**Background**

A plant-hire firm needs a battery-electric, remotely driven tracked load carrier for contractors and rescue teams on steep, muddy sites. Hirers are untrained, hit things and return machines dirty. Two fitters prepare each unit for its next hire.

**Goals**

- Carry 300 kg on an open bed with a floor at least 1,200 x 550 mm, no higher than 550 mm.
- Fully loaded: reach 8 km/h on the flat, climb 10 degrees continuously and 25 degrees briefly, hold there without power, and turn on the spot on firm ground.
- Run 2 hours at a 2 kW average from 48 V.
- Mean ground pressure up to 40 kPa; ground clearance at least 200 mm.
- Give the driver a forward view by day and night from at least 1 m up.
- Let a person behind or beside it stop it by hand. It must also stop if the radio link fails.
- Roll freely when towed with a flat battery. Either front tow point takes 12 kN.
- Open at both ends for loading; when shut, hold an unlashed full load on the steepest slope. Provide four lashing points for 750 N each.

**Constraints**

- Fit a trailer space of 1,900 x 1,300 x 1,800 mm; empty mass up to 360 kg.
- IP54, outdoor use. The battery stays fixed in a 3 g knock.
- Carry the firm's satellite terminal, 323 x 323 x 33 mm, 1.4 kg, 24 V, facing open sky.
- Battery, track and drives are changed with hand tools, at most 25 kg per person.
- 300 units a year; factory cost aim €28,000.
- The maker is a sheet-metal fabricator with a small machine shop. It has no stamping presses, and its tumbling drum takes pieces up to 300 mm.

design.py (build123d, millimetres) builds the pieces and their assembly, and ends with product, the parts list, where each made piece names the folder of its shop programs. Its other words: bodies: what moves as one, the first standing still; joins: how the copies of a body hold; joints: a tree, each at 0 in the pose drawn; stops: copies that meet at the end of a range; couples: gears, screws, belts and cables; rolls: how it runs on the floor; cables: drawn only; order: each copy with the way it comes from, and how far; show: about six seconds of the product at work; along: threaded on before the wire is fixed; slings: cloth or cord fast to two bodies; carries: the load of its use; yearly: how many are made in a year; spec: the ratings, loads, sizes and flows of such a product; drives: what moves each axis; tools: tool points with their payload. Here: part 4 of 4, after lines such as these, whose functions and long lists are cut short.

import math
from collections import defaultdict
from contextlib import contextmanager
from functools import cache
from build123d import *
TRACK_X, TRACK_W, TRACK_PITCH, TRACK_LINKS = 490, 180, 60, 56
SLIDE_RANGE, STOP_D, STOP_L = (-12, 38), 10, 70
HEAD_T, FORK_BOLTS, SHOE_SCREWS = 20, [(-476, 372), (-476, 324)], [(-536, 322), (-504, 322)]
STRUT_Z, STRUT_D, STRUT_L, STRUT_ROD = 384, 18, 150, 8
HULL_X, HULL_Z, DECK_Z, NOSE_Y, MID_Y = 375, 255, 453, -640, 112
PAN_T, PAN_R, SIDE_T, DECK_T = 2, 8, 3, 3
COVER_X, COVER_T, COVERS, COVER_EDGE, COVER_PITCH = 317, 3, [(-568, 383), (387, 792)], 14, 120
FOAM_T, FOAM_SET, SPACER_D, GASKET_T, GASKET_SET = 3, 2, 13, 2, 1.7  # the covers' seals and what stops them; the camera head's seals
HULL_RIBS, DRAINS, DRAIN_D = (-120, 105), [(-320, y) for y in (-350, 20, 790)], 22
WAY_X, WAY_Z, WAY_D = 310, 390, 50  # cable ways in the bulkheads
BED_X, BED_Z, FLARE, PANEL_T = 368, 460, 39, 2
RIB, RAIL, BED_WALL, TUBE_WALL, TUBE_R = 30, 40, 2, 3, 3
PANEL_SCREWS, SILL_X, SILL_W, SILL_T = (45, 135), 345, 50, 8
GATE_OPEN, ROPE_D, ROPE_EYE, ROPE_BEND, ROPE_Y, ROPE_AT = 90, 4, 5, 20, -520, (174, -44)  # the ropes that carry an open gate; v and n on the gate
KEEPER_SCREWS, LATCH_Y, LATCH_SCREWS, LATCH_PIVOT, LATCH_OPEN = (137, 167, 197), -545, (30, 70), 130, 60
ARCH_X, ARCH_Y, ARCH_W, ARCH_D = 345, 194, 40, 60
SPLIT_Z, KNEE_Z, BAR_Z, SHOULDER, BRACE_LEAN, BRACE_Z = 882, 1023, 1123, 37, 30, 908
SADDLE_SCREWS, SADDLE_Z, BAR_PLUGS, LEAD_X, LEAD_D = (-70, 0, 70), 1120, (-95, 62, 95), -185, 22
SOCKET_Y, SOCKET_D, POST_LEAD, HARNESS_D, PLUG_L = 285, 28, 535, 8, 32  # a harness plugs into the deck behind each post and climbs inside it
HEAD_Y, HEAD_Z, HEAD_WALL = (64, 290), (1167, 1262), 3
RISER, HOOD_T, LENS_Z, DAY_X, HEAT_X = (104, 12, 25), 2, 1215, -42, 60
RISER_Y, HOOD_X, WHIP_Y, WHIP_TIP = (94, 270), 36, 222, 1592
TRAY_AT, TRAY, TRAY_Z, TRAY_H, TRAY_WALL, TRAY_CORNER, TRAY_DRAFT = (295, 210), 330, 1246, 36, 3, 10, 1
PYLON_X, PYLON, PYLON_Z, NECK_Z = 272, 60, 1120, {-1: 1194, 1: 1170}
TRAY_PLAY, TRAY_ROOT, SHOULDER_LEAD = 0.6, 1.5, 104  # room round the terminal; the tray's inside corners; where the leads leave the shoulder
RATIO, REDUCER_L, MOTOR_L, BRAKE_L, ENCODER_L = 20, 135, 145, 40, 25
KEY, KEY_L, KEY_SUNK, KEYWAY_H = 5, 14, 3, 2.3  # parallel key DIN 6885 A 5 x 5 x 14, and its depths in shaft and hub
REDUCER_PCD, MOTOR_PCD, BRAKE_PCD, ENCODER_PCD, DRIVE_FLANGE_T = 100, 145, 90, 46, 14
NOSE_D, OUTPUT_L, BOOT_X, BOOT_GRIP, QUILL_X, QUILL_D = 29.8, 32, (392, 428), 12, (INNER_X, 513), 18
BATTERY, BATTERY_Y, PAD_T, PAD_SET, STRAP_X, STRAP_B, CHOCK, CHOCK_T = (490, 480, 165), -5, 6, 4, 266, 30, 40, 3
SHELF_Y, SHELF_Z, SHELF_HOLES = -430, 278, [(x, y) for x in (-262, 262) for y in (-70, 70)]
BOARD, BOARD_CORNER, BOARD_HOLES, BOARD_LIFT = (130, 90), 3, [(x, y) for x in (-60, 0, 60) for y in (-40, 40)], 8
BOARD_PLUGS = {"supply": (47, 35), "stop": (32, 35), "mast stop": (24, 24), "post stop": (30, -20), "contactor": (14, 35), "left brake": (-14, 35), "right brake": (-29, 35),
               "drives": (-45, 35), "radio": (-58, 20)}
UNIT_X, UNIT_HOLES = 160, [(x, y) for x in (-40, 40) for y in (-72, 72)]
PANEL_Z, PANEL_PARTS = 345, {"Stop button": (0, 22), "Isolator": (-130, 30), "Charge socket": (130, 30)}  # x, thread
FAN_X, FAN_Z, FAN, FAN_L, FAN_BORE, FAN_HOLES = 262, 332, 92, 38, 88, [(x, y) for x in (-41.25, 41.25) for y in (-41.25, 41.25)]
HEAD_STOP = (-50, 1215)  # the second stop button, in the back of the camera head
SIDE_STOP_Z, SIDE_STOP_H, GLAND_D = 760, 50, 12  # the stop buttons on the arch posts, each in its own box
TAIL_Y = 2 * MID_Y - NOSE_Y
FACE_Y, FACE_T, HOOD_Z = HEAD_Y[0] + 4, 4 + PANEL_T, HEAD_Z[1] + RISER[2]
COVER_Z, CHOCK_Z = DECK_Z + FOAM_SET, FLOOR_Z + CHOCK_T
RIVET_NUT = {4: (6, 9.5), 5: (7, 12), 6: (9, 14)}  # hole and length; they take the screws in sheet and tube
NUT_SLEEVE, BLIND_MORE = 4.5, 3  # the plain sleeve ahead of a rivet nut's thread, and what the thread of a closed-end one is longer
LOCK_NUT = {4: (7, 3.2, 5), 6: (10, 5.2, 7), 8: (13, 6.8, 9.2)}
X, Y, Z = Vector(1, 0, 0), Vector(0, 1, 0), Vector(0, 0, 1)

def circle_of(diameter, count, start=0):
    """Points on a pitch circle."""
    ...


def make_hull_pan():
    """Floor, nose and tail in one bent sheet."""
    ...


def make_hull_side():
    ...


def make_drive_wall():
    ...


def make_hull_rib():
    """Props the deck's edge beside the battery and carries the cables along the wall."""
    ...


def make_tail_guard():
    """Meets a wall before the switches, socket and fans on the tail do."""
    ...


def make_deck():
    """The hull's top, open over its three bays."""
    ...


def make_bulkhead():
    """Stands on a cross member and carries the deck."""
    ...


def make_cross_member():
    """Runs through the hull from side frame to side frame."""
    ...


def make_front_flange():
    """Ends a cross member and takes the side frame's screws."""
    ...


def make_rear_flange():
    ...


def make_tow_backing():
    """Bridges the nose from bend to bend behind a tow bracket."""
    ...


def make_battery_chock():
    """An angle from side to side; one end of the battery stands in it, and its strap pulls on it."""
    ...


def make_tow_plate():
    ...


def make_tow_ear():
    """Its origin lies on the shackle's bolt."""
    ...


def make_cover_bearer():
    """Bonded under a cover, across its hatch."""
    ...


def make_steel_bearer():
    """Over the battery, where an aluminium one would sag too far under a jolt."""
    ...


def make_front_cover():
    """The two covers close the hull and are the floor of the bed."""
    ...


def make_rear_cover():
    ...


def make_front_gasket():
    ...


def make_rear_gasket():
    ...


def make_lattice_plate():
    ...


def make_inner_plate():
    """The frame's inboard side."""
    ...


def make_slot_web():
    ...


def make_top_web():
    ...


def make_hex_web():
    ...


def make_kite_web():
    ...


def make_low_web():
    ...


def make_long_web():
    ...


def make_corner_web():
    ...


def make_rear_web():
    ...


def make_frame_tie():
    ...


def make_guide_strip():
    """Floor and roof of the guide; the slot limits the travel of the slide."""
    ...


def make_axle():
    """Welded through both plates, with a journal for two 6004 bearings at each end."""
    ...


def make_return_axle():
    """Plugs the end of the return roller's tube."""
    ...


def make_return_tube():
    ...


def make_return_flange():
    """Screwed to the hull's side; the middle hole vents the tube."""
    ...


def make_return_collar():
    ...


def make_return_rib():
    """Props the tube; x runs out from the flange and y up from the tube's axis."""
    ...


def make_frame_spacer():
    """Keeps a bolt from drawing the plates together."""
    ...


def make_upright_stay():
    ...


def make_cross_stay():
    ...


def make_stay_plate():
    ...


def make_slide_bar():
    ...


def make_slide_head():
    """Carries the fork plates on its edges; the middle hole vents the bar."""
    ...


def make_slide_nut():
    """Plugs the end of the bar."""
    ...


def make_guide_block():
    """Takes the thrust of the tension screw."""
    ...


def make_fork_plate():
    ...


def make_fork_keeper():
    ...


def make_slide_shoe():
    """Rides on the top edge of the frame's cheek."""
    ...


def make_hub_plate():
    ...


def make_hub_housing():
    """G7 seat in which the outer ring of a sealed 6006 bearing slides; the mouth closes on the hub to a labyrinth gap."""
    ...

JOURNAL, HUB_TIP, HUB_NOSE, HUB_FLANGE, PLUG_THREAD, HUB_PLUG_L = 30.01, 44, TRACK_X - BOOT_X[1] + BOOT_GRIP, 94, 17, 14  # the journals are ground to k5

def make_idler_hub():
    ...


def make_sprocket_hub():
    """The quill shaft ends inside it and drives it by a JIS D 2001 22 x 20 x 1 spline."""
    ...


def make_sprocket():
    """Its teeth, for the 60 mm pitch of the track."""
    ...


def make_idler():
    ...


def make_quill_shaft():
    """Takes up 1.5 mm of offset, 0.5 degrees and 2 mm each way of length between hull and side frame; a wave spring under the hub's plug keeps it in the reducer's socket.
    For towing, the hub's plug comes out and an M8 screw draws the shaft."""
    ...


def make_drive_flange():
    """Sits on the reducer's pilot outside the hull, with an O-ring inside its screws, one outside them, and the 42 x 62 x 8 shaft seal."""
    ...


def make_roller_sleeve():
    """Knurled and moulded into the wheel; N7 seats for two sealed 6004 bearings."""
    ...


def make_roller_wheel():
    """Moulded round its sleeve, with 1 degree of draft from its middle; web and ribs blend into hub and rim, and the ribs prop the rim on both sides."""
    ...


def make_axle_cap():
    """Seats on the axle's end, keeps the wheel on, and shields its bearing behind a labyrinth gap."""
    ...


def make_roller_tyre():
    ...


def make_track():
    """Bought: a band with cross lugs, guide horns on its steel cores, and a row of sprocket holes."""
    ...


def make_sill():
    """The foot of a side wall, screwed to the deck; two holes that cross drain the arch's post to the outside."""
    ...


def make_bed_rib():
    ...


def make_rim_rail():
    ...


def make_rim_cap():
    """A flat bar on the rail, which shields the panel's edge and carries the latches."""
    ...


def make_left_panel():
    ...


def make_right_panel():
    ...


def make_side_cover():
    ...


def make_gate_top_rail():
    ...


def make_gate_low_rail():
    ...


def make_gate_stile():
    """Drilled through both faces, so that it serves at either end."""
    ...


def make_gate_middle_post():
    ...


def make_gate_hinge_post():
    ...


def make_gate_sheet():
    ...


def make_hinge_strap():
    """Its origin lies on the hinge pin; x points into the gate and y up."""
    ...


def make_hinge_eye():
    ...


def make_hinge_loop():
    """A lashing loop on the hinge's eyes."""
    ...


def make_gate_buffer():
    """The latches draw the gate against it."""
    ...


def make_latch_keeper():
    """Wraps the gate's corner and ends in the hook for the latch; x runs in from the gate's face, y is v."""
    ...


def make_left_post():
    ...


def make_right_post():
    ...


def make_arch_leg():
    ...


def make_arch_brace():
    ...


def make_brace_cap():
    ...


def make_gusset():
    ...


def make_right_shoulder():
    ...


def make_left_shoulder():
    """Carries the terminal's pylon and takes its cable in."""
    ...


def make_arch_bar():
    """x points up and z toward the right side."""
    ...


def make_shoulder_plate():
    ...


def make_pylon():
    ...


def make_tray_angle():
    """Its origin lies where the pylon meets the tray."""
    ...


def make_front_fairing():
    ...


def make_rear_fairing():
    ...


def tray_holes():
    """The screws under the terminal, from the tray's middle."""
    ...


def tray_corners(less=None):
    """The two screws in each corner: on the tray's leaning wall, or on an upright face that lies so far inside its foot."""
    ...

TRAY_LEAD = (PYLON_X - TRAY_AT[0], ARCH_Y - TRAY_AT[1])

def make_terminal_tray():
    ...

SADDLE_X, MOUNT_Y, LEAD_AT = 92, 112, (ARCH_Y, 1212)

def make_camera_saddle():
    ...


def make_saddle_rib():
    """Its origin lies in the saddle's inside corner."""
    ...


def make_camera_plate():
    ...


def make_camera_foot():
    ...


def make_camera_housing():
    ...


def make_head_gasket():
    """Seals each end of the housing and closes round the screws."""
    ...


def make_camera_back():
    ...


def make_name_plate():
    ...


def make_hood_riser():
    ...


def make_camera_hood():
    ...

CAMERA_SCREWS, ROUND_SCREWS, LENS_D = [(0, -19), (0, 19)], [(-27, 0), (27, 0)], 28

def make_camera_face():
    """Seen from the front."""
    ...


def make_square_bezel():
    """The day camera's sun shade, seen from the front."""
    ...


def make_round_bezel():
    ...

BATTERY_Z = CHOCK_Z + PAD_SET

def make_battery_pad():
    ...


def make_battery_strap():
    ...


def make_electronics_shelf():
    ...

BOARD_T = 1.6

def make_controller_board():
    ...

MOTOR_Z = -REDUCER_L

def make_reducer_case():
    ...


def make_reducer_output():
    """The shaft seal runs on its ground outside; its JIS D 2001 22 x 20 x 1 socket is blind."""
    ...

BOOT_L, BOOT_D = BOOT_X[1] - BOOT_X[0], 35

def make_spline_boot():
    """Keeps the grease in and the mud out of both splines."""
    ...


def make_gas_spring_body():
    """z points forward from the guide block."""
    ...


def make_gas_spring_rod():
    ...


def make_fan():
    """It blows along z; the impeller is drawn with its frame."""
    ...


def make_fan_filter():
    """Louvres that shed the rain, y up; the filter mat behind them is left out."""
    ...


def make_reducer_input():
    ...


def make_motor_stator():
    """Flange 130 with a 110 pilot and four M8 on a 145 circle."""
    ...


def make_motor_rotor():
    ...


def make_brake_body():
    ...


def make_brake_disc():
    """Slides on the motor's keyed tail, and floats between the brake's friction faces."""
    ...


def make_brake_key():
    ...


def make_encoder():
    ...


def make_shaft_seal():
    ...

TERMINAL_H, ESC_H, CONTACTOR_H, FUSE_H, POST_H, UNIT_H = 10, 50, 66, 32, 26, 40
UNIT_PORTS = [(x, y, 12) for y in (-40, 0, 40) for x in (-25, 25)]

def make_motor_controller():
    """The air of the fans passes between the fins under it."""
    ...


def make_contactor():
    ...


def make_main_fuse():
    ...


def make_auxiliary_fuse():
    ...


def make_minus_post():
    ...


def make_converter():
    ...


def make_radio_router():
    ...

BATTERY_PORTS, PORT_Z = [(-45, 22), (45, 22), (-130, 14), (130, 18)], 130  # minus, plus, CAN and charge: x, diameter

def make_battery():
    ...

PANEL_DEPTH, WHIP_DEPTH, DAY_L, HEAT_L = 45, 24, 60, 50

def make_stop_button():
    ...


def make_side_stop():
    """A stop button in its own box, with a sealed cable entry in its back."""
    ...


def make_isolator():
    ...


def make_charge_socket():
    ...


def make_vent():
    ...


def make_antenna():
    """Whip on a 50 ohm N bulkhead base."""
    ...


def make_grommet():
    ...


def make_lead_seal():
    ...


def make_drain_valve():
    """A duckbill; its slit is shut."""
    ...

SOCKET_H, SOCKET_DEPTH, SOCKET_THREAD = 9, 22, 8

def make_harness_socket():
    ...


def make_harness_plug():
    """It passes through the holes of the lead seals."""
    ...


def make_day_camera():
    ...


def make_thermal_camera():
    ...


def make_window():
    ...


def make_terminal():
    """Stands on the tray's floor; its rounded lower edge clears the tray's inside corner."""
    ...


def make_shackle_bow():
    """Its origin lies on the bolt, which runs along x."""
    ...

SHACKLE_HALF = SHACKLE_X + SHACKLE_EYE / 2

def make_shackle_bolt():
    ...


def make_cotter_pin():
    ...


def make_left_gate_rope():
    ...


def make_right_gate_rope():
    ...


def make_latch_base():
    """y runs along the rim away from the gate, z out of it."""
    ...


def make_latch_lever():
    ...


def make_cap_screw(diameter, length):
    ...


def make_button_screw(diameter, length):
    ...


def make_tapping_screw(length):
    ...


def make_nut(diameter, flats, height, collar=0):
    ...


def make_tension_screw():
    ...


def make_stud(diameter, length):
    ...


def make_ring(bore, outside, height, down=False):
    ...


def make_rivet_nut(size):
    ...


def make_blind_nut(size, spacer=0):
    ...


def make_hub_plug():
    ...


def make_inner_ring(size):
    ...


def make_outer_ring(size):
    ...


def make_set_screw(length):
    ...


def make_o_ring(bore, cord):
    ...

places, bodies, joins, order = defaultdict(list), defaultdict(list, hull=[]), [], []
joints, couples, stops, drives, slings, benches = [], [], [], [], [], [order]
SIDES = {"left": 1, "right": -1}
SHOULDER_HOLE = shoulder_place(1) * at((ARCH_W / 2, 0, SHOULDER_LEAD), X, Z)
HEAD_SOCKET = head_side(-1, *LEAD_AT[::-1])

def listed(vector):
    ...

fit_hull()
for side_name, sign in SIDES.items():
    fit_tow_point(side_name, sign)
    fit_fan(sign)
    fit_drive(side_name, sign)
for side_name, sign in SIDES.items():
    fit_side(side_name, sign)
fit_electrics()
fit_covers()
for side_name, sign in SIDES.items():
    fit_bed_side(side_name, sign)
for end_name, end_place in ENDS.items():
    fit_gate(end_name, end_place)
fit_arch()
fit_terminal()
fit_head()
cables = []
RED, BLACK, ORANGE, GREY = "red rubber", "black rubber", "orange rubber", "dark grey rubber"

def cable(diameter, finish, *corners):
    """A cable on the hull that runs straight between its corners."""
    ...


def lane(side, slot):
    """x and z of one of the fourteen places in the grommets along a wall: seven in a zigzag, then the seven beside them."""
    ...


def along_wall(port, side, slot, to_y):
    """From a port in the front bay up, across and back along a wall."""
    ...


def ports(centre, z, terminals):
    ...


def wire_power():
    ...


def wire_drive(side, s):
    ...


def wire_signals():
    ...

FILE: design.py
def wire_fans():
    side, middle = FAN_X - FAN / 2, TAIL_Y - PAN_T - FAN_L / 2
    over = lane(1, 4)[0], 425
    cable(5, RED, *along_wall(CONVERTER[1], 1, 4, 530), (over[0], 580, over[1]), (over[0], 735, over[1]), (side - 36, 790, 400), (side - 36, middle, 363), (side, middle, 363))
    cable(5, RED, (side, middle, 372), (-side, middle, 372))


def wire_mast():
    for port, s, slot, y in ((PLUGS["post stop"], 1, 8, -5), (CONVERTER[3], 1, 2, 0), (ROUTER[3], 1, 3, 5), (PLUGS["mast stop"], -1, 0, -5), (ROUTER[4], -1, 1, 0), (ROUTER[2], -1, 2, 5)):
        pin, z = Vector(s * SILL_X, SOCKET_Y + y, DECK_Z - SOCKET_DEPTH), lane(s, slot)[1]
        cable(5, BLACK, *along_wall(port, s, slot, SOCKET_Y - 90), (pin.X, SOCKET_Y - 40, z), (pin.X, pin.Y, z), pin)

    def up_the_arch(s):
        x = s * ARCH_X
        return [(x, SOCKET_Y, DECK_Z + SOCKET_H + PLUG_L), (x, SOCKET_Y, POST_LEAD), (x, ARCH_Y - 4, POST_LEAD), (x, ARCH_Y, KNEE_Z)]

    for s in (1, -1):  # the branch to the post's stop button; it runs in the harness until it is inside the post
        cable(5, BLACK, *up_the_arch(s)[:3], (s * ARCH_X, ARCH_Y, SIDE_STOP_Z), (s * (ARCH_X + ARCH_W / 2 - TUBE_WALL), ARCH_Y, SIDE_STOP_Z))

    cable(HARNESS_D, BLACK, *up_the_arch(1), *[(SHOULDER_HOLE * Pos(0, 0, out)).position for out in (-30, 12)], (PYLON_X, ARCH_Y, TRAY_Z - 60),
          (PYLON_X, ARCH_Y, TRAY_Z + TRAY_WALL - PLUG_L))
    bend, plug, pins, inside = [(HEAD_SOCKET * Pos(0, 0, out)).position for out in (74, SOCKET_H + PLUG_L, -SOCKET_DEPTH, -SOCKET_DEPTH - 20)]
    cable(HARNESS_D, BLACK, *up_the_arch(-1), (LEAD_X, ARCH_Y, BAR_Z + 3), (LEAD_X, ARCH_Y, bend.Z), plug)
    day, heat = Vector(DAY_X, FACE_Y + PANEL_T + DAY_L, LENS_Z), Vector(HEAT_X, FACE_Y + PANEL_T + HEAT_L, LENS_Z)
    cable(5, BLACK, pins - Y * 6, (DAY_X, ARCH_Y - 6, LENS_Z), day)
    cable(5, BLACK, pins, inside, (0, WHIP_Y, LEAD_AT[1]), (0, WHIP_Y, HEAD_Z[1] - WHIP_DEPTH))
    cable(5, RED, pins + Y * 6, (HEAD_STOP[0], ARCH_Y + 6, HEAD_STOP[1]), (HEAD_STOP[0], HEAD_Y[1] - PANEL_DEPTH, HEAD_STOP[1]))
    cable(5, BLACK, day + (12, 0, -12), day + (12, 30, -12), (heat.X, day.Y + 30, heat.Z), heat)


PACK = [Vector(x, BATTERY_Y + BATTERY[1] / 2 + TERMINAL_H, BATTERY_Z + PORT_Z) for x, _ in BATTERY_PORTS]
CONVERTER, ROUTER = (ports((s * UNIT_X, SHELF_Y), SHELF_Z + UNIT_H, UNIT_PORTS) for s in (1, -1))
PLUGS = {name: Vector(x, SHELF_Y + y, SHELF_Z + BOARD_LIFT + BOARD_T + 2) for name, (x, y) in BOARD_PLUGS.items()}
INSIDE = {name: Vector(x, TAIL_Y - PANEL_DEPTH, PANEL_Z) for name, (x, _) in PANEL_PARTS.items()}
wire_power()
for side_name, sign in SIDES.items():
    wire_drive(side_name, sign)
wire_signals()
wire_fans()
wire_mast()

if __name__ == "__main__":
    assembly = Compound(children=[
        *[place * make_hull_pan() for place in places["Hull pan"]],  # Hull pan
        *[place * make_stud(6, 16) for place in places["Stud M6x16"]],  # Stud M6x16
        *[place * make_tow_backing() for place in places["Tow backing"]],  # Tow backing
        *[place * make_battery_chock() for place in places["Battery chock"]],  # Battery chock
        *[place * make_hull_side() for place in places["Hull side"]],  # Hull side
        *[place * make_drive_wall() for place in places["Drive wall"]],  # Drive wall
        *[place * make_hull_rib() for place in places["Hull rib"]],  # Hull rib
        *[place * make_cross_member() for place in places["Cross member"]],  # Cross member
        *[place * make_front_flange() for place in places["Front flange"]],  # Front flange
        *[place * make_bulkhead() for place in places["Bulkhead"]],  # Bulkhead
        *[place * make_rear_flange() for place in places["Rear flange"]],  # Rear flange
        *[place * make_deck() for place in places["Deck"]],  # Deck
        *[place * make_tail_guard() for place in places["Tail guard"]],  # Tail guard
        *[place * make_hinge_eye() for place in places["Hinge eye"]],  # Hinge eye
        *[place * make_hinge_loop() for place in places["Hinge loop"]],  # Hinge loop
        *[place * make_blind_nut(6, FOAM_SET) for place in places["Cover nut M6"]],  # Cover nut M6
        *[place * make_blind_nut(6) for place in places["Blind nut M6"]],  # Blind nut M6
        *[place * make_grommet() for place in places["Grommet"]],  # Grommet
        *[place * make_drain_valve() for place in places["Drain valve"]],  # Drain valve
        *[place * make_blind_nut(5) for place in places["Blind nut M5"]],  # Blind nut M5
        *[place * make_button_screw(5, 10) for place in places["Button screw M5x10"]],  # Button screw M5x10
        *[place * make_vent() for place in places["Vent"]],  # Vent
        *[place * make_nut(16, 22, 5) for place in places["Panel nut M16"]],  # Panel nut M16
        *[place * make_harness_socket() for place in places["Harness socket"]],  # Harness socket
        *[place * make_nut(22, 28, 5) for place in places["Panel nut M22"]],  # Panel nut M22
        *[place * make_stop_button() for place in places["Stop button"]],  # Stop button
        *[place * make_side_stop() for place in places["Side stop"]],  # Side stop
        *[place * make_isolator() for place in places["Isolator"]],  # Isolator
        *[place * make_nut(30, 36, 5) for place in places["Panel nut M30"]],  # Panel nut M30
        *[place * make_charge_socket() for place in places["Charge socket"]],  # Charge socket
        *[place * make_tow_plate() for place in places["Tow plate"]],  # Tow plate
        *[place * make_tow_ear() for place in places["Tow ear"]],  # Tow ear
        *[place * make_button_screw(10, 20) for place in places["Button screw M10x20"]],  # Button screw M10x20
        *[place * make_shackle_bow() for place in places["Shackle bow"]],  # Shackle bow
        *[place * make_shackle_bolt() for place in places["Shackle bolt"]],  # Shackle bolt
        *[place * make_nut(20, 30, 18) for place in places["Shackle nut"]],  # Shackle nut
        *[place * make_cotter_pin() for place in places["Cotter pin"]],  # Cotter pin
        *[place * make_fan() for place in places["Fan"]],  # Fan
        *[place * make_fan_filter() for place in places["Fan filter"]],  # Fan filter
        *[place * make_cap_screw(4, 50) for place in places["Cap screw M4x50"]],  # Cap screw M4x50
        *[place * make_nut(4, *LOCK_NUT[4]) for place in places["Lock nut M4"]],  # Lock nut M4
        *[place * make_reducer_case() for place in places["Reducer case"]],  # Reducer case
        *[place * make_reducer_output() for place in places["Reducer output"]],  # Reducer output
        *[place * make_reducer_input() for place in places["Reducer input"]],  # Reducer input
        *[place * make_motor_stator() for place in places["Motor stator"]],  # Motor stator
        *[place * make_motor_rotor() for place in places["Motor rotor"]],  # Motor rotor
        *[place * make_cap_screw(8, 25) for place in places["Cap screw M8x25"]],  # Cap screw M8x25
        *[place * make_brake_key() for place in places["Brake key"]],  # Brake key
        *[place * make_brake_body() for place in places["Brake body"]],  # Brake body
        *[place * make_brake_disc() for place in places["Brake disc"]],  # Brake disc
        *[place * make_cap_screw(5, 50) for place in places["Cap screw M5x50"]],  # Cap screw M5x50
        *[place * make_encoder() for place in places["Encoder"]],  # Encoder
        *[place * make_button_screw(3, 30) for place in places["Button screw M3x30"]],  # Button screw M3x30
        *[place * make_o_ring(80, 2) for place in places["Pilot O-ring"]],  # Pilot O-ring
        *[place * make_o_ring(112, 2.5) for place in places["Face O-ring"]],  # Face O-ring
        *[place * make_drive_flange() for place in places["Drive flange"]],  # Drive flange
        *[place * make_shaft_seal() for place in places["Shaft seal"]],  # Shaft seal
        *[place * make_ring(8.7, 14, 1) for place in places["Sealing washer"]],  # Sealing washer
        *[place * make_cap_screw(8, 35) for place in places["Cap screw M8x35"]],  # Cap screw M8x35
        *[place * make_spline_boot() for place in places["Spline boot"]],  # Spline boot
        *[place * make_ring(BOOT_D, BOOT_D + 1.2, 7) for place in places["Boot clip"]],  # Boot clip
        *[place * make_return_flange() for place in places["Return flange"]],  # Return flange
        *[place * make_return_tube() for place in places["Return tube"]],  # Return tube
        *[place * make_return_collar() for place in places["Return collar"]],  # Return collar
        *[place * make_return_rib() for place in places["Return rib"]],  # Return rib
        *[place * make_return_axle() for place in places["Return axle"]],  # Return axle
        *[place * make_button_screw(6, 20) for place in places["Button screw M6x20"]],  # Button screw M6x20
        *[place * make_inner_plate() for place in places["Inner plate"]],  # Inner plate
        *[place * make_stud(8, 20) for place in places["Stud M8x20"]],  # Stud M8x20
        *[place * make_axle() for place in places["Axle"]],  # Axle
        *[place * make_frame_spacer() for place in places["Frame spacer"]],  # Frame spacer
        *[place * make_frame_tie() for place in places["Frame tie"]],  # Frame tie
        *[place * make_guide_strip() for place in places["Guide strip"]],  # Guide strip
        *[place * make_slot_web() for place in places["Slot web"]],  # Slot web
        *[place * make_hex_web() for place in places["Hex web"]],  # Hex web
        *[place * make_kite_web() for place in places["Kite web"]],  # Kite web
        *[place * make_low_web() for place in places["Low web"]],  # Low web
        *[place * make_long_web() for place in places["Long web"]],  # Long web
        *[place * make_corner_web() for place in places["Corner web"]],  # Corner web
        *[place * make_rear_web() for place in places["Rear web"]],  # Rear web
        *[place * make_top_web() for place in places["Top web"]],  # Top web
        *[place * make_lattice_plate() for place in places["Lattice plate"]],  # Lattice plate
        *[place * make_upright_stay() for place in places["Upright stay"]],  # Upright stay
        *[place * make_cross_stay() for place in places["Cross stay"]],  # Cross stay
        *[place * make_stay_plate() for place in places["Stay plate"]],  # Stay plate
        *[place * make_ring(9, 28, 3) for place in places["Large washer M8"]],  # Large washer M8
        *[place * make_button_screw(8, 60) for place in places["Button screw M8x60"]],  # Button screw M8x60
        *[place * make_button_screw(8, 65) for place in places["Button screw M8x65"]],  # Button screw M8x65
        *[place * make_button_screw(6, 6) for place in places["Button screw M6x6"]],  # Button screw M6x6
        *[place * make_nut(8, *LOCK_NUT[8]) for place in places["Lock nut M8"]],  # Lock nut M8
        *[place * make_sprocket_hub() for place in places["Sprocket hub"]],  # Sprocket hub
        *[place * make_sprocket() for place in places["Sprocket"]],  # Sprocket
        *[place * make_cap_screw(8, 25) for place in places["Hub screw M8x25"]],  # Hub screw M8x25
        *[place * make_inner_ring(6006) for place in places["Bearing 6006 inner ring"]],  # Bearing 6006 inner ring
        *[place * make_outer_ring(6006) for place in places["Bearing 6006 outer ring"]],  # Bearing 6006 outer ring
        *[place * make_hub_plate() for place in places["Hub plate"]],  # Hub plate
        *[place * make_hub_housing() for place in places["Hub housing"]],  # Hub housing
        *[place * make_slide_bar() for place in places["Slide bar"]],  # Slide bar
        *[place * make_slide_nut() for place in places["Slide nut"]],  # Slide nut
        *[place * make_slide_head() for place in places["Slide head"]],  # Slide head
        *[place * make_idler_hub() for place in places["Idler hub"]],  # Idler hub
        *[place * make_idler() for place in places["Idler"]],  # Idler
        *[place * make_fork_plate() for place in places["Fork plate"]],  # Fork plate
        *[place * make_fork_keeper() for place in places["Fork keeper"]],  # Fork keeper
        *[place * make_slide_shoe() for place in places["Slide shoe"]],  # Slide shoe
        *[place * make_button_screw(6, 16) for place in places["Button screw M6x16"]],  # Button screw M6x16
        *[place * make_cap_screw(8, 20) for place in places["Cap screw M8x20"]],  # Cap screw M8x20
        *[place * make_hub_plug() for place in places["Hub plug"]],  # Hub plug
        *[place * make_guide_block() for place in places["Guide block"]],  # Guide block
        *[place * make_tension_screw() for place in places["Tension screw"]],  # Tension screw
        *[place * make_nut(16, 24, 8) for place in places["Jam nut M16"]],  # Jam nut M16
        *[place * make_cap_screw(6, 12) for place in places["Cap screw M6x12"]],  # Cap screw M6x12
        *[place * make_gas_spring_body() for place in places["Gas spring body"]],  # Gas spring body
        *[place * make_gas_spring_rod() for place in places["Gas spring rod"]],  # Gas spring rod
        *[place * make_ring(6.4, STOP_D, STOP_L) for place in places["Stop pin"]],  # Stop pin
        *[place * make_set_screw(12) for place in places["Set screw M6x12"]],  # Set screw M6x12
        *[place * make_roller_sleeve() for place in places["Roller sleeve"]],  # Roller sleeve
        *[place * make_roller_wheel() for place in places["Roller wheel"]],  # Roller wheel
        *[place * make_roller_tyre() for place in places["Roller tyre"]],  # Roller tyre
        *[place * make_inner_ring(6004) for place in places["Bearing 6004 inner ring"]],  # Bearing 6004 inner ring
        *[place * make_outer_ring(6004) for place in places["Bearing 6004 outer ring"]],  # Bearing 6004 outer ring
        *[place * make_ring(26.8, 42, 3.5) for place in places["Dust shield"]],  # Dust shield
        *[place * make_axle_cap() for place in places["Axle cap"]],  # Axle cap
        *[place * make_button_screw(8, 16) for place in places["Axle screw M8x16"]],  # Axle screw M8x16
        *[place * make_ring(10.5, 20, 2) for place in places["Frame washer"]],  # Frame washer
        *[place * make_cap_screw(10, 16) for place in places["Cap screw M10x16"]],  # Cap screw M10x16
        *[place * make_quill_shaft() for place in places["Quill shaft"]],  # Quill shaft
        *[place * make_ring(15, 20, TRACK_X + HUB_TIP - HUB_PLUG_L - QUILL_X[1]) for place in places["Wave spring"]],  # Wave spring
        *[place * make_track() for place in places["Track"]],  # Track
        *[place * make_auxiliary_fuse() for place in places["Auxiliary fuse"]],  # Auxiliary fuse
        *[place * make_motor_controller() for place in places["Motor controller"]],  # Motor controller
        *[place * make_contactor() for place in places["Contactor"]],  # Contactor
        *[place * make_main_fuse() for place in places["Main fuse"]],  # Main fuse
        *[place * make_minus_post() for place in places["Minus post"]],  # Minus post
        *[place * make_electronics_shelf() for place in places["Electronics shelf"]],  # Electronics shelf
        *[place * make_ring(3, 4.2, 10) for place in places["Standoff M3x10"]],  # Standoff M3x10
        *[place * make_rivet_nut(4) for place in places["Rivet nut M4"]],  # Rivet nut M4
        *[place * make_controller_board() for place in places["Controller board"]],  # Controller board
        *[place * make_button_screw(3, 8) for place in places["Button screw M3x8"]],  # Button screw M3x8
        *[place * make_converter() for place in places["Converter"]],  # Converter
        *[place * make_radio_router() for place in places["Radio router"]],  # Radio router
        *[place * make_button_screw(4, 16) for place in places["Button screw M4x16"]],  # Button screw M4x16
        *[place * make_battery_pad() for place in places["Battery pad"]],  # Battery pad
        *[place * make_battery() for place in places["Battery"]],  # Battery
        *[place * make_battery_strap() for place in places["Battery strap"]],  # Battery strap
        *[place * make_nut(6, *LOCK_NUT[6]) for place in places["Lock nut M6"]],  # Lock nut M6
        *[place * make_front_gasket() for place in places["Front gasket"]],  # Front gasket
        *[place * make_front_cover() for place in places["Front cover"]],  # Front cover
        *[place * make_cover_bearer() for place in places["Cover bearer"]],  # Cover bearer
        *[place * make_steel_bearer() for place in places["Steel bearer"]],  # Steel bearer
        *[place * make_rear_gasket() for place in places["Rear gasket"]],  # Rear gasket
        *[place * make_rear_cover() for place in places["Rear cover"]],  # Rear cover
        *[place * make_sill() for place in places["Sill"]],  # Sill
        *[place * make_bed_rib() for place in places["Bed rib"]],  # Bed rib
        *[place * make_rim_rail() for place in places["Rim rail"]],  # Rim rail
        *[place * make_rim_cap() for place in places["Rim cap"]],  # Rim cap
        *[place * make_left_post() for place in places["Left post"]],  # Left post
        *[place * make_right_post() for place in places["Right post"]],  # Right post
        *[place * make_arch_brace() for place in places["Arch brace"]],  # Arch brace
        *[place * make_rivet_nut(6) for place in places["Rivet nut M6"]],  # Rivet nut M6
        *[place * make_gate_buffer() for place in places["Gate buffer"]],  # Gate buffer
        *[place * make_left_panel() for place in places["Left panel"]],  # Left panel
        *[place * make_button_screw(4, 12) for place in places["Button screw M4x12"]],  # Button screw M4x12
        *[place * make_side_cover() for place in places["Side cover"]],  # Side cover
        *[place * make_lead_seal() for place in places["Lead seal"]],  # Lead seal
        *[place * make_harness_plug() for place in places["Harness plug"]],  # Harness plug
        *[place * make_right_panel() for place in places["Right panel"]],  # Right panel
        *[place * make_gate_low_rail() for place in places["Gate low rail"]],  # Gate low rail
        *[place * make_gate_hinge_post() for place in places["Gate hinge post"]],  # Gate hinge post
        *[place * make_gate_middle_post() for place in places["Gate middle post"]],  # Gate middle post
        *[place * make_gate_top_rail() for place in places["Gate top rail"]],  # Gate top rail
        *[place * make_gate_stile() for place in places["Gate stile"]],  # Gate stile
        *[place * make_gate_sheet() for place in places["Gate sheet"]],  # Gate sheet
        *[place * make_rivet_nut(5) for place in places["Rivet nut M5"]],  # Rivet nut M5
        *[place * make_hinge_strap() for place in places["Hinge strap"]],  # Hinge strap
        *[place * make_latch_keeper() for place in places["Latch keeper"]],  # Latch keeper
        *[place * make_button_screw(5, 16) for place in places["Button screw M5x16"]],  # Button screw M5x16
        *[place * make_cap_screw(8, 90) for place in places["Hinge bolt M8x90"]],  # Hinge bolt M8x90
        *[place * make_left_gate_rope() for place in places["Left gate rope"]],  # Left gate rope
        *[place * make_right_gate_rope() for place in places["Right gate rope"]],  # Right gate rope
        *[place * make_latch_base() for place in places["Latch base"]],  # Latch base
        *[place * make_latch_lever() for place in places["Latch lever"]],  # Latch lever
        *[place * make_arch_bar() for place in places["Arch bar"]],  # Arch bar
        *[place * make_left_shoulder() for place in places["Left shoulder"]],  # Left shoulder
        *[place * make_arch_leg() for place in places["Arch leg"]],  # Arch leg
        *[place * make_right_shoulder() for place in places["Right shoulder"]],  # Right shoulder
        *[place * make_gusset() for place in places["Gusset"]],  # Gusset
        *[place * make_brace_cap() for place in places["Brace cap"]],  # Brace cap
        *[place * make_shoulder_plate() for place in places["Shoulder plate"]],  # Shoulder plate
        *[place * make_pylon() for place in places["Pylon"]],  # Pylon
        *[place * make_front_fairing() for place in places["Front fairing"]],  # Front fairing
        *[place * make_rear_fairing() for place in places["Rear fairing"]],  # Rear fairing
        *[place * make_tray_angle() for place in places["Tray angle"]],  # Tray angle
        *[place * make_terminal_tray() for place in places["Terminal tray"]],  # Terminal tray
        *[place * make_terminal() for place in places["Terminal"]],  # Terminal
        *[place * make_button_screw(4, 10) for place in places["Button screw M4x10"]],  # Button screw M4x10
        *[place * make_button_screw(5, 12) for place in places["Button screw M5x12"]],  # Button screw M5x12
        *[place * make_camera_housing() for place in places["Camera housing"]],  # Camera housing
        *[place * make_name_plate() for place in places["Name plate"]],  # Name plate
        *[place * make_hood_riser() for place in places["Hood riser"]],  # Hood riser
        *[place * make_camera_hood() for place in places["Camera hood"]],  # Camera hood
        *[place * make_button_screw(4, 35) for place in places["Button screw M4x35"]],  # Button screw M4x35
        *[place * make_antenna() for place in places["Antenna"]],  # Antenna
        *[place * make_head_gasket() for place in places["Head gasket"]],  # Head gasket
        *[place * make_camera_face() for place in places["Camera face"]],  # Camera face
        *[place * make_day_camera() for place in places["Day camera"]],  # Day camera
        *[place * make_thermal_camera() for place in places["Thermal camera"]],  # Thermal camera
        *[place * make_round_bezel() for place in places["Round bezel"]],  # Round bezel
        *[place * make_window() for place in places["Thermal window"]],  # Thermal window
        *[place * make_square_bezel() for place in places["Square bezel"]],  # Square bezel
        *[place * make_window() for place in places["Day window"]],  # Day window
        *[place * make_tapping_screw(9.5) for place in places["Tapping screw 3.5x9.5"]],  # Tapping screw 3.5x9.5
        *[place * make_tapping_screw(16) for place in places["Tapping screw 3.5x16"]],  # Tapping screw 3.5x16
        *[place * make_camera_back() for place in places["Camera back"]],  # Camera back
        *[place * make_camera_foot() for place in places["Camera foot"]],  # Camera foot
        *[place * make_camera_plate() for place in places["Camera plate"]],  # Camera plate
        *[place * make_camera_saddle() for place in places["Camera saddle"]],  # Camera saddle
        *[place * make_saddle_rib() for place in places["Saddle rib"]],  # Saddle rib
        *[place * make_button_screw(5, 35) for place in places["Button screw M5x35"]],  # Button screw M5x35
    ])

PAINT, PLATED, RUBBER = "light grey paint", "zinc steel", "#a8a8a8 rubber"
MADE = {
    ("structural steel S355", PAINT): [
        "Hull pan", "Hull side", "Drive wall", "Hull rib", "Deck", "Bulkhead", "Cross member", "Front flange", "Rear flange", "Tow backing", "Tow plate", "Tow ear", "Hinge eye", "Lattice plate",
        "Inner plate", "Slot web", "Top web", "Hex web", "Kite web", "Low web", "Long web", "Corner web", "Rear web", "Frame tie", "Guide strip", "Axle",
        "Return axle", "Return tube", "Return flange", "Return collar", "Return rib", "Frame spacer", "Stay plate", "Slide bar", "Slide head", "Slide nut", "Fork plate", "Fork keeper", "Hub plate",
        "Hub housing", "Idler"],
    ("mild steel S235", PAINT): ["Hinge loop", "Tail guard", "Upright stay", "Cross stay", "Battery chock"],
    ("structural steel S355", PLATED): ["Hinge strap", "Latch keeper", "Slide shoe", "Battery strap", "Guide block", "Roller sleeve", "Steel bearer"],
    ("wear steel 450 HB", PAINT): ["Sprocket"],
    ("steel C45", PLATED): ["Idler hub"],
    ("alloy steel 42CrMo4", PLATED): ["Sprocket hub"],
    ("alloy steel 42CrMo4", "blackened steel"): ["Quill shaft"],
    ("aluminium 6061-T6", "aluminium"): ["Cover bearer", "Axle cap"],
    ("aluminium 6061-T6", PAINT): ["Drive flange", "Round bezel", "Camera foot", "Camera face", "Hood riser"],
    ("aluminium 6063-T6", PAINT): [
        "Sill", "Bed rib", "Rim rail", "Rim cap", "Gate top rail", "Gate low rail", "Gate stile", "Gate middle post", "Gate hinge post", "Left post", "Right post", "Arch leg", "Arch brace",
        "Left shoulder", "Right shoulder", "Arch bar", "Pylon", "Camera housing"],
    ("aluminium 5052-H32", PAINT): [
        "Front cover", "Rear cover", "Left panel", "Right panel", "Side cover", "Gate sheet", "Gusset", "Brace cap", "Shoulder plate", "Tray angle", "Front fairing",
        "Rear fairing", "Camera saddle", "Saddle rib", "Camera plate", "Camera hood", "Camera back", "Name plate"],
    ("aluminium 5052-H32", "aluminium"): ["Electronics shelf"],
    ("PA12", PAINT): ["Square bezel"],
    ("ASA", "light grey plastic"): ["Terminal tray"],
    ("PA6-GF30", "#9a9a9a plastic"): ["Roller wheel"],
    ("rubber NR", RUBBER): ["Roller tyre"],
    ("rubber EPDM", "black rubber"): ["Head gasket", "Gate buffer"],
    ("foam", "black rubber"): ["Front gasket", "Rear gasket", "Battery pad"],
    ("FR4", "green plastic"): ["Controller board"],
}
STANDARD = {
    "Axle screw M8x16": "ISO7380 M8x16", "Bearing 6004 inner ring": "BEARING 6004", "Bearing 6004 outer ring": "BEARING 6004",
    "Button screw M10x20": "ISO7380 M10x20", "Button screw M3x30": "ISO7380 M3x30", "Button screw M3x8": "ISO7380 M3x8", "Button screw M4x10": "ISO7380 M4x10",
    "Button screw M4x12": "ISO7380 M4x12", "Button screw M4x16": "ISO7380 M4x16", "Button screw M4x35": "ISO7380 M4x35", "Button screw M5x10": "ISO7380 M5x10",
    "Button screw M5x12": "ISO7380 M5x12", "Button screw M5x16": "ISO7380 M5x16", "Button screw M5x35": "ISO7380 M5x35", "Button screw M6x16": "ISO7380 M6x16",
    "Button screw M6x20": "ISO7380 M6x20", "Button screw M6x6": "ISO7380 M6x6", "Button screw M8x60": "ISO7380 M8x60", "Button screw M8x65": "ISO7380 M8x65",
    "Cap screw M10x16": "ISO4762 M10x16", "Cap screw M4x50": "ISO4762 M4x50", "Cap screw M5x50": "ISO4762 M5x50", "Cap screw M6x12": "ISO4762 M6x12",
    "Cap screw M8x20": "ISO4762 M8x20", "Cap screw M8x25": "ISO4762 M8x25", "Cap screw M8x35": "ISO4762 M8x35", "Face O-ring": "ORING 112x2.5",
    "Frame washer": "ISO7089 M10", "Hinge bolt M8x90": "ISO4762 M8x90", "Hub screw M8x25": "ISO4762 M8x25", "Jam nut M16": "ISO4035 M16",
    "Lock nut M4": "ISO10511 M4", "Lock nut M6": "ISO7040 M6", "Lock nut M8": "ISO7040 M8", "Pilot O-ring": "ORING 80x2", "Set screw M6x12": "ISO4026 M6x12",
    "Shackle nut": "ISO4032 M20", "Standoff M3x10": "STANDOFF M3x10", "Stud M6x16": "STUD M6x16", "Stud M8x20": "STUD M8x20",
    "Tapping screw 3.5x16": "TAPPING 3.5x16", "Tapping screw 3.5x9.5": "TAPPING 3.5x9.5", "Tension screw": "ISO4017 M16x120",
}

def tapped(diameter, starts, way, depth, pitch=None, male=False):
    pitch = pitch or {3: 0.5, 4: 0.7, 5: 0.8, 6: 1, 8: 1.25, 20: 2.5}[diameter]
    return [{"male": male, "d": diameter, "pitch": pitch, "from": listed(Vector(p)), "to": listed(Vector(p) + way * depth)} for p in starts]


def bought(name, grams, material, finish, threads=None):
    return {"bought": name, "grams": grams, "material": material, "finish": finish, **({"threads": threads} if threads else {})}


def nut_thread(size, more=0):
    return tapped(size, [(0, 0, -NUT_SLEEVE)], -Z, RIVET_NUT[size][1] + more - NUT_SLEEVE)


def panel_thread(diameter):
    return tapped(diameter, [(0, 0, 0)], -Z, 14, 1.5, True)


REDUCER = f"planetary reducer {RATIO}:1, two stages, size 115, 260 Nm, output with a JIS D 2001 spline socket"
MOTOR = "brushless servo motor 48 V 3.1 kW 5000 rpm 6 Nm, 19 Nm peak, flange 130, with Hall sensors and thermistor"
HUB_BALLS, STRUT = "sealed ball bearing 6006-2RS C3, 30 x 55 x 13", f"gas spring {STRUT_ROD}/{STRUT_D}, 60 mm stroke, 700 N, with stud and eye"
BRAKE, LATCH, SHACKLE = "spring-applied brake 10 Nm 24 V 20 W", "adjustable over-centre hasp latch 140 mm with safety catch", "bolt-type bow shackle 20 mm 3.25 t"
DARK = "dark grey paint"
UNITS = {
    "Track": bought(f"endless rubber track belt {TRACK_W} x {TRACK_PITCH} x {TRACK_LINKS} with steel cords and cores", 15700, "rubber", RUBBER),
    "Reducer case": bought(REDUCER, 4300, "steel", DARK, tapped(8, circle_of(REDUCER_PCD, 4, 45), -Z, 20) + tapped(8, [(*p, MOTOR_Z) for p in circle_of(MOTOR_PCD, 4, 45)], Z, 20)),
    "Reducer output": bought(REDUCER, 1900, "steel", "steel"),
    "Reducer input": bought(REDUCER, 800, "steel", "steel"),
    "Motor stator": bought(MOTOR, 5200, "aluminium", "black paint", tapped(5, [(*p, -MOTOR_L) for p in circle_of(BRAKE_PCD, 3, 30)], Z, 14)),
    "Motor rotor": bought(MOTOR, 2300, "steel", "steel"),
    "Brake body": bought(BRAKE, 1500, "steel", PLATED, tapped(3, [(*p, -BRAKE_L) for p in circle_of(ENCODER_PCD, 2)], Z, 9)),
    "Brake disc": bought(BRAKE, 200, "steel", "blackened steel"),
    "Brake key": bought(f"parallel key DIN 6885 A {KEY} x {KEY} x {KEY_L}", 2.5, "steel", "steel"),
    "Encoder": bought("incremental hollow-shaft encoder 58 mm, 5 V, 1024 lines", 120, "aluminium", "black paint"),
    "Shaft seal": bought("double-lip radial shaft seal 42 x 62 x 8", 22, "rubber NBR", "black rubber"),
    "Spline boot": bought(f"shaft boot with one fold, 30 x {BOOT_L}", 16, "rubber CR", "black rubber"),
    "Boot clip": bought(f"stepless ear clip {BOOT_D} x 7", 4, "stainless steel 304", "stainless steel"),
    "Hub plug": bought("screw plug DIN 908 M24 x 1.5 with sealing ring", 58, "steel", PLATED, tapped(24, [(0, 0, 0)], -Z, HUB_PLUG_L, 1.5, True)),
    "Wave spring": bought("crest-to-crest wave spring 20 x 15, 12 long when free, 10 N/mm", 3, "spring steel", "steel"),
    "Bearing 6006 inner ring": bought(HUB_BALLS, 40, "steel", "steel"),
    "Bearing 6006 outer ring": bought(HUB_BALLS, 80, "steel", "steel"),
    "Dust shield": bought("pressed-steel labyrinth shield for a 26 mm shaft in a 42 mm bore", 8, "steel", PLATED),
    "Gas spring body": bought(STRUT, 160, "steel", PAINT, tapped(8, [(0, 0, 0)], -Z, 12, male=True)),
    "Gas spring rod": bought(STRUT, 50, "steel", "chrome"),
    "Large washer M8": bought("extra large washer ISO 7094 M8, 9 x 28 x 3", 13, "steel", PLATED),
    "Fan": bought(f"axial fan {FAN} x {FAN} x {FAN_L} IP68, 24 V 19 W, 250 m3/h", 230, "PBT-GF30", "black plastic"),
    "Fan filter": bought(f"louvred filter grille IP54 for a {FAN} mm fan", 70, "ABS", "light grey plastic"),
    "Drain valve": bought(f"duckbill drain valve for a {DRAIN_D} mm hole", 3, "rubber EPDM", "black rubber"),
    "Harness socket": bought("keyed circular panel socket IP67, 16 poles and one coaxial, 24 V 5 A", 30, "PA6-GF30", "black plastic",
                             panel_thread(22) + tapped(16, [(0, 0, SOCKET_H)], Z, SOCKET_THREAD, 1, True)),
    "Harness plug": bought("keyed circular plug IP67 with coupling nut, 16 poles and one coaxial, 24 V 5 A", 20, "PA6-GF30", "black plastic", tapped(16, [(0, 0, 0)], Z, SOCKET_THREAD + 1, 1)),
    "Battery": bought("lithium iron phosphate battery 48 V 100 Ah with protection board (BMS), thermistor, CAN and two handles", 42000, "aluminium", "#2c4a6e paint"),
    "Motor controller": bought("brushless motor controller 48 V 150 A peak with heat sink, CAN, enable input and precharge", 1600, "aluminium", "aluminium"),
    "Contactor": bought("DC contactor 48 V 250 A, coil 24 V 4 W", 430, "PA6-GF30", "black plastic"),
    "Main fuse": bought("fuse holder with 200 A 58 V bolt-down fuse", 110, "PA6-GF30", "red plastic"),
    "Auxiliary fuse": bought("fuse holder with 15 A 58 V bolt-down fuse", 70, "PA6-GF30", "red plastic"),
    "Minus post": bought("insulated two-stud busbar 250 A", 120, "PA6-GF30", "black plastic"),
    "Converter": bought("DC-DC converter 48 V to 24 V 240 W with fused outputs", 600, "aluminium", "aluminium"),
    "Radio router": bought("radio modem with CAN gateway, Ethernet router and video encoder 24 V 18 W", 520, "aluminium", DARK),
    "Stop button": bought("emergency stop button 22 mm IP67, latching, 2 NC, 24 V 6 A", 60, "PA6", "red plastic", panel_thread(22)),
    "Side stop": bought("emergency stop button in a surface-mounted box IP67 with rear cable entry, latching, 2 NC, 24 V 6 A", 180, "PC", "red plastic"),
    "Isolator": bought("battery isolator switch 48 V 250 A IP67", 190, "PA6-GF30", "black plastic", panel_thread(30)),
    "Charge socket": bought("charging socket 58 V 30 A IP67 with cap", 70, "PA6-GF30", "black plastic", panel_thread(30)),
    "Vent": bought("pressure-equalising membrane vent M16 x 1.5", 8, "PA6", "black plastic", panel_thread(16)),
    "Antenna": bought("glass-fibre whip antenna 300 mm on a 50 ohm N base", 130, "PC", PAINT, panel_thread(16)),
    **{f"Panel nut M{d}": bought(f"panel nut M{d} x 1.5", d // 4, "PA6", "black plastic", tapped(d, [(0, 0, 0)], Z, 5, 1.5)) for d in (16, 22, 30)},
    **{f"Rivet nut M{d}": bought(f"knurled flush-head rivet nut M{d} for a {hole} mm hole", {4: 1.1, 5: 1.7, 6: 3.8}[d], "steel", PLATED, nut_thread(d)) for d, (hole, _) in RIVET_NUT.items()},
    **{f"Blind nut M{d}": bought(f"closed-end sealing rivet nut M{d} for a {RIVET_NUT[d][0]} mm hole", {5: 3.2, 6: 6.3}[d], "steel", PLATED, nut_thread(d, BLIND_MORE)) for d in (5, 6)},
    "Cover nut M6": bought(f"closed-end sealing rivet nut M6 with a {FOAM_SET} mm spacer head", 7.5, "steel", PLATED, nut_thread(6, BLIND_MORE)),
    "Sealing washer": bought("bonded sealing washer M8, 8.7 x 14 x 1", 0.7, "steel", PLATED),
    "Stop pin": bought(f"heavy spring pin ISO 8752 {STOP_D} x {STOP_L}", 25, "spring steel", PLATED),
    **{f"{side} gate rope": bought(f"braided HMPE cord {ROPE_D} x 305, 13 kN, with eyes spliced round bushes", 6, "fabric", "light grey plastic") for side in ("Left", "Right")},
    "Grommet": bought(f"rubber grommet for a {WAY_D + 6} mm hole", 14, "rubber EPDM", "black rubber"),
    "Lead seal": bought(f"slit sealing grommet for one {HARNESS_D} mm cable in a {LEAD_D} mm hole", 4, "rubber EPDM", "black rubber"),
    "Day camera": bought("daylight IP camera module 24 V 4 W", 110, "aluminium", "black paint", tapped(3, CAMERA_SCREWS, -Z, 7)),
    "Thermal camera": bought("thermal IP camera module 24 V 3 W", 100, "aluminium", "black paint", tapped(3, CAMERA_SCREWS, -Z, 7)),
    "Day window": bought("glass window 32 x 2", 4, "glass", "clear"),
    "Thermal window": bought("germanium window 32 x 2", 8, "glass", "clear"),
    "Terminal": bought("flat-panel satellite terminal 24 V 40 W", 1400, "PC", "white plastic",
                       tapped(5, tray_holes(), Z, 12) + [t for p, way in tray_corners(TRAY_WALL + TRAY_PLAY) for t in tapped(4, [p - Z * TRAY_WALL], -way, 9)]
                       + tapped(16, [TRAY_LEAD], -Z, SOCKET_THREAD, 1, True)),
    "Shackle bow": bought(SHACKLE, 900, "steel", PLATED),
    "Shackle bolt": bought("shackle bolt M20 x 106 with cotter hole", 310, "steel", PLATED, tapped(20, [(0, 0, SHACKLE_HALF - 2)], Z, 26, male=True)),
    "Cotter pin": bought("cotter pin 5 x 70", 12, "steel", PLATED),
    "Latch base": bought(LATCH, 130, "steel", PLATED),
    "Latch lever": bought(LATCH, 210, "steel", PLATED),
}

pieces = {name: {"folder": name.lower().replace(" ", "_"), "material": material, "finish": finish} for (material, finish), names in MADE.items() for name in names}
pieces["Slide nut"]["threads"] = tapped(16, [(0, 0, 0)], Z, HEAD_T, 2)

product = {
    "name": "Tracked unmanned ground vehicle",
    "yearly": 300,
    "pieces": {**pieces, **{name: {"bought": size, **({"finish": "stainless steel"} if size.startswith("ISO") else {})} for name, size in STANDARD.items()}, **UNITS},
    "bodies": dict(bodies),
    "joins": joins,
    "joints": joints,
    "stops": stops,
    "slings": slings,
    "couples": couples,
    "drives": drives,
    "tools": [{"on": "Front cover-1", "at": [0, 0, COVER_Z + COVER_T], "payload_kg": 300}],  # the load belongs over the middle of the tracks' ground run
    "carries": [{"on": ["Front cover-1", "Rear cover-1"], "newtons": 2950}],
    "rolls": {"along": [0, -1, 0], "wheels": [["left sprocket", "Sprocket-1"], ["right sprocket", "Sprocket-2"]]},
    "cables": cables,
    "order": order,
    "show": [{"move": {"roll": 900}, "seconds": 2.5},
             {"move": {"front latch 1": LATCH_OPEN, "front latch 2": LATCH_OPEN}, "seconds": 0.6},
             {"move": {"front gate": GATE_OPEN}, "seconds": 1},
             {"move": {"front gate": 0}, "seconds": 0.8},
             {"move": {"front latch 1": 0, "front latch 2": 0}, "seconds": 0.4},
             {"move": {"roll": 0}, "seconds": 1.5}],
    "spec": {"grams": 280000, "volts": 48, "watts": 2000, "run_hours": 2, "ip": 54, "use": "vehicle, outdoor",
             "loads": [{"on": "Tow ear-1", "newtons": 6000, "way": [0, -1, 0]},  # twice the gross weight on one bracket, which has two ears
                       {"joint": "left sprocket", "newton_metres": 200}]},
}
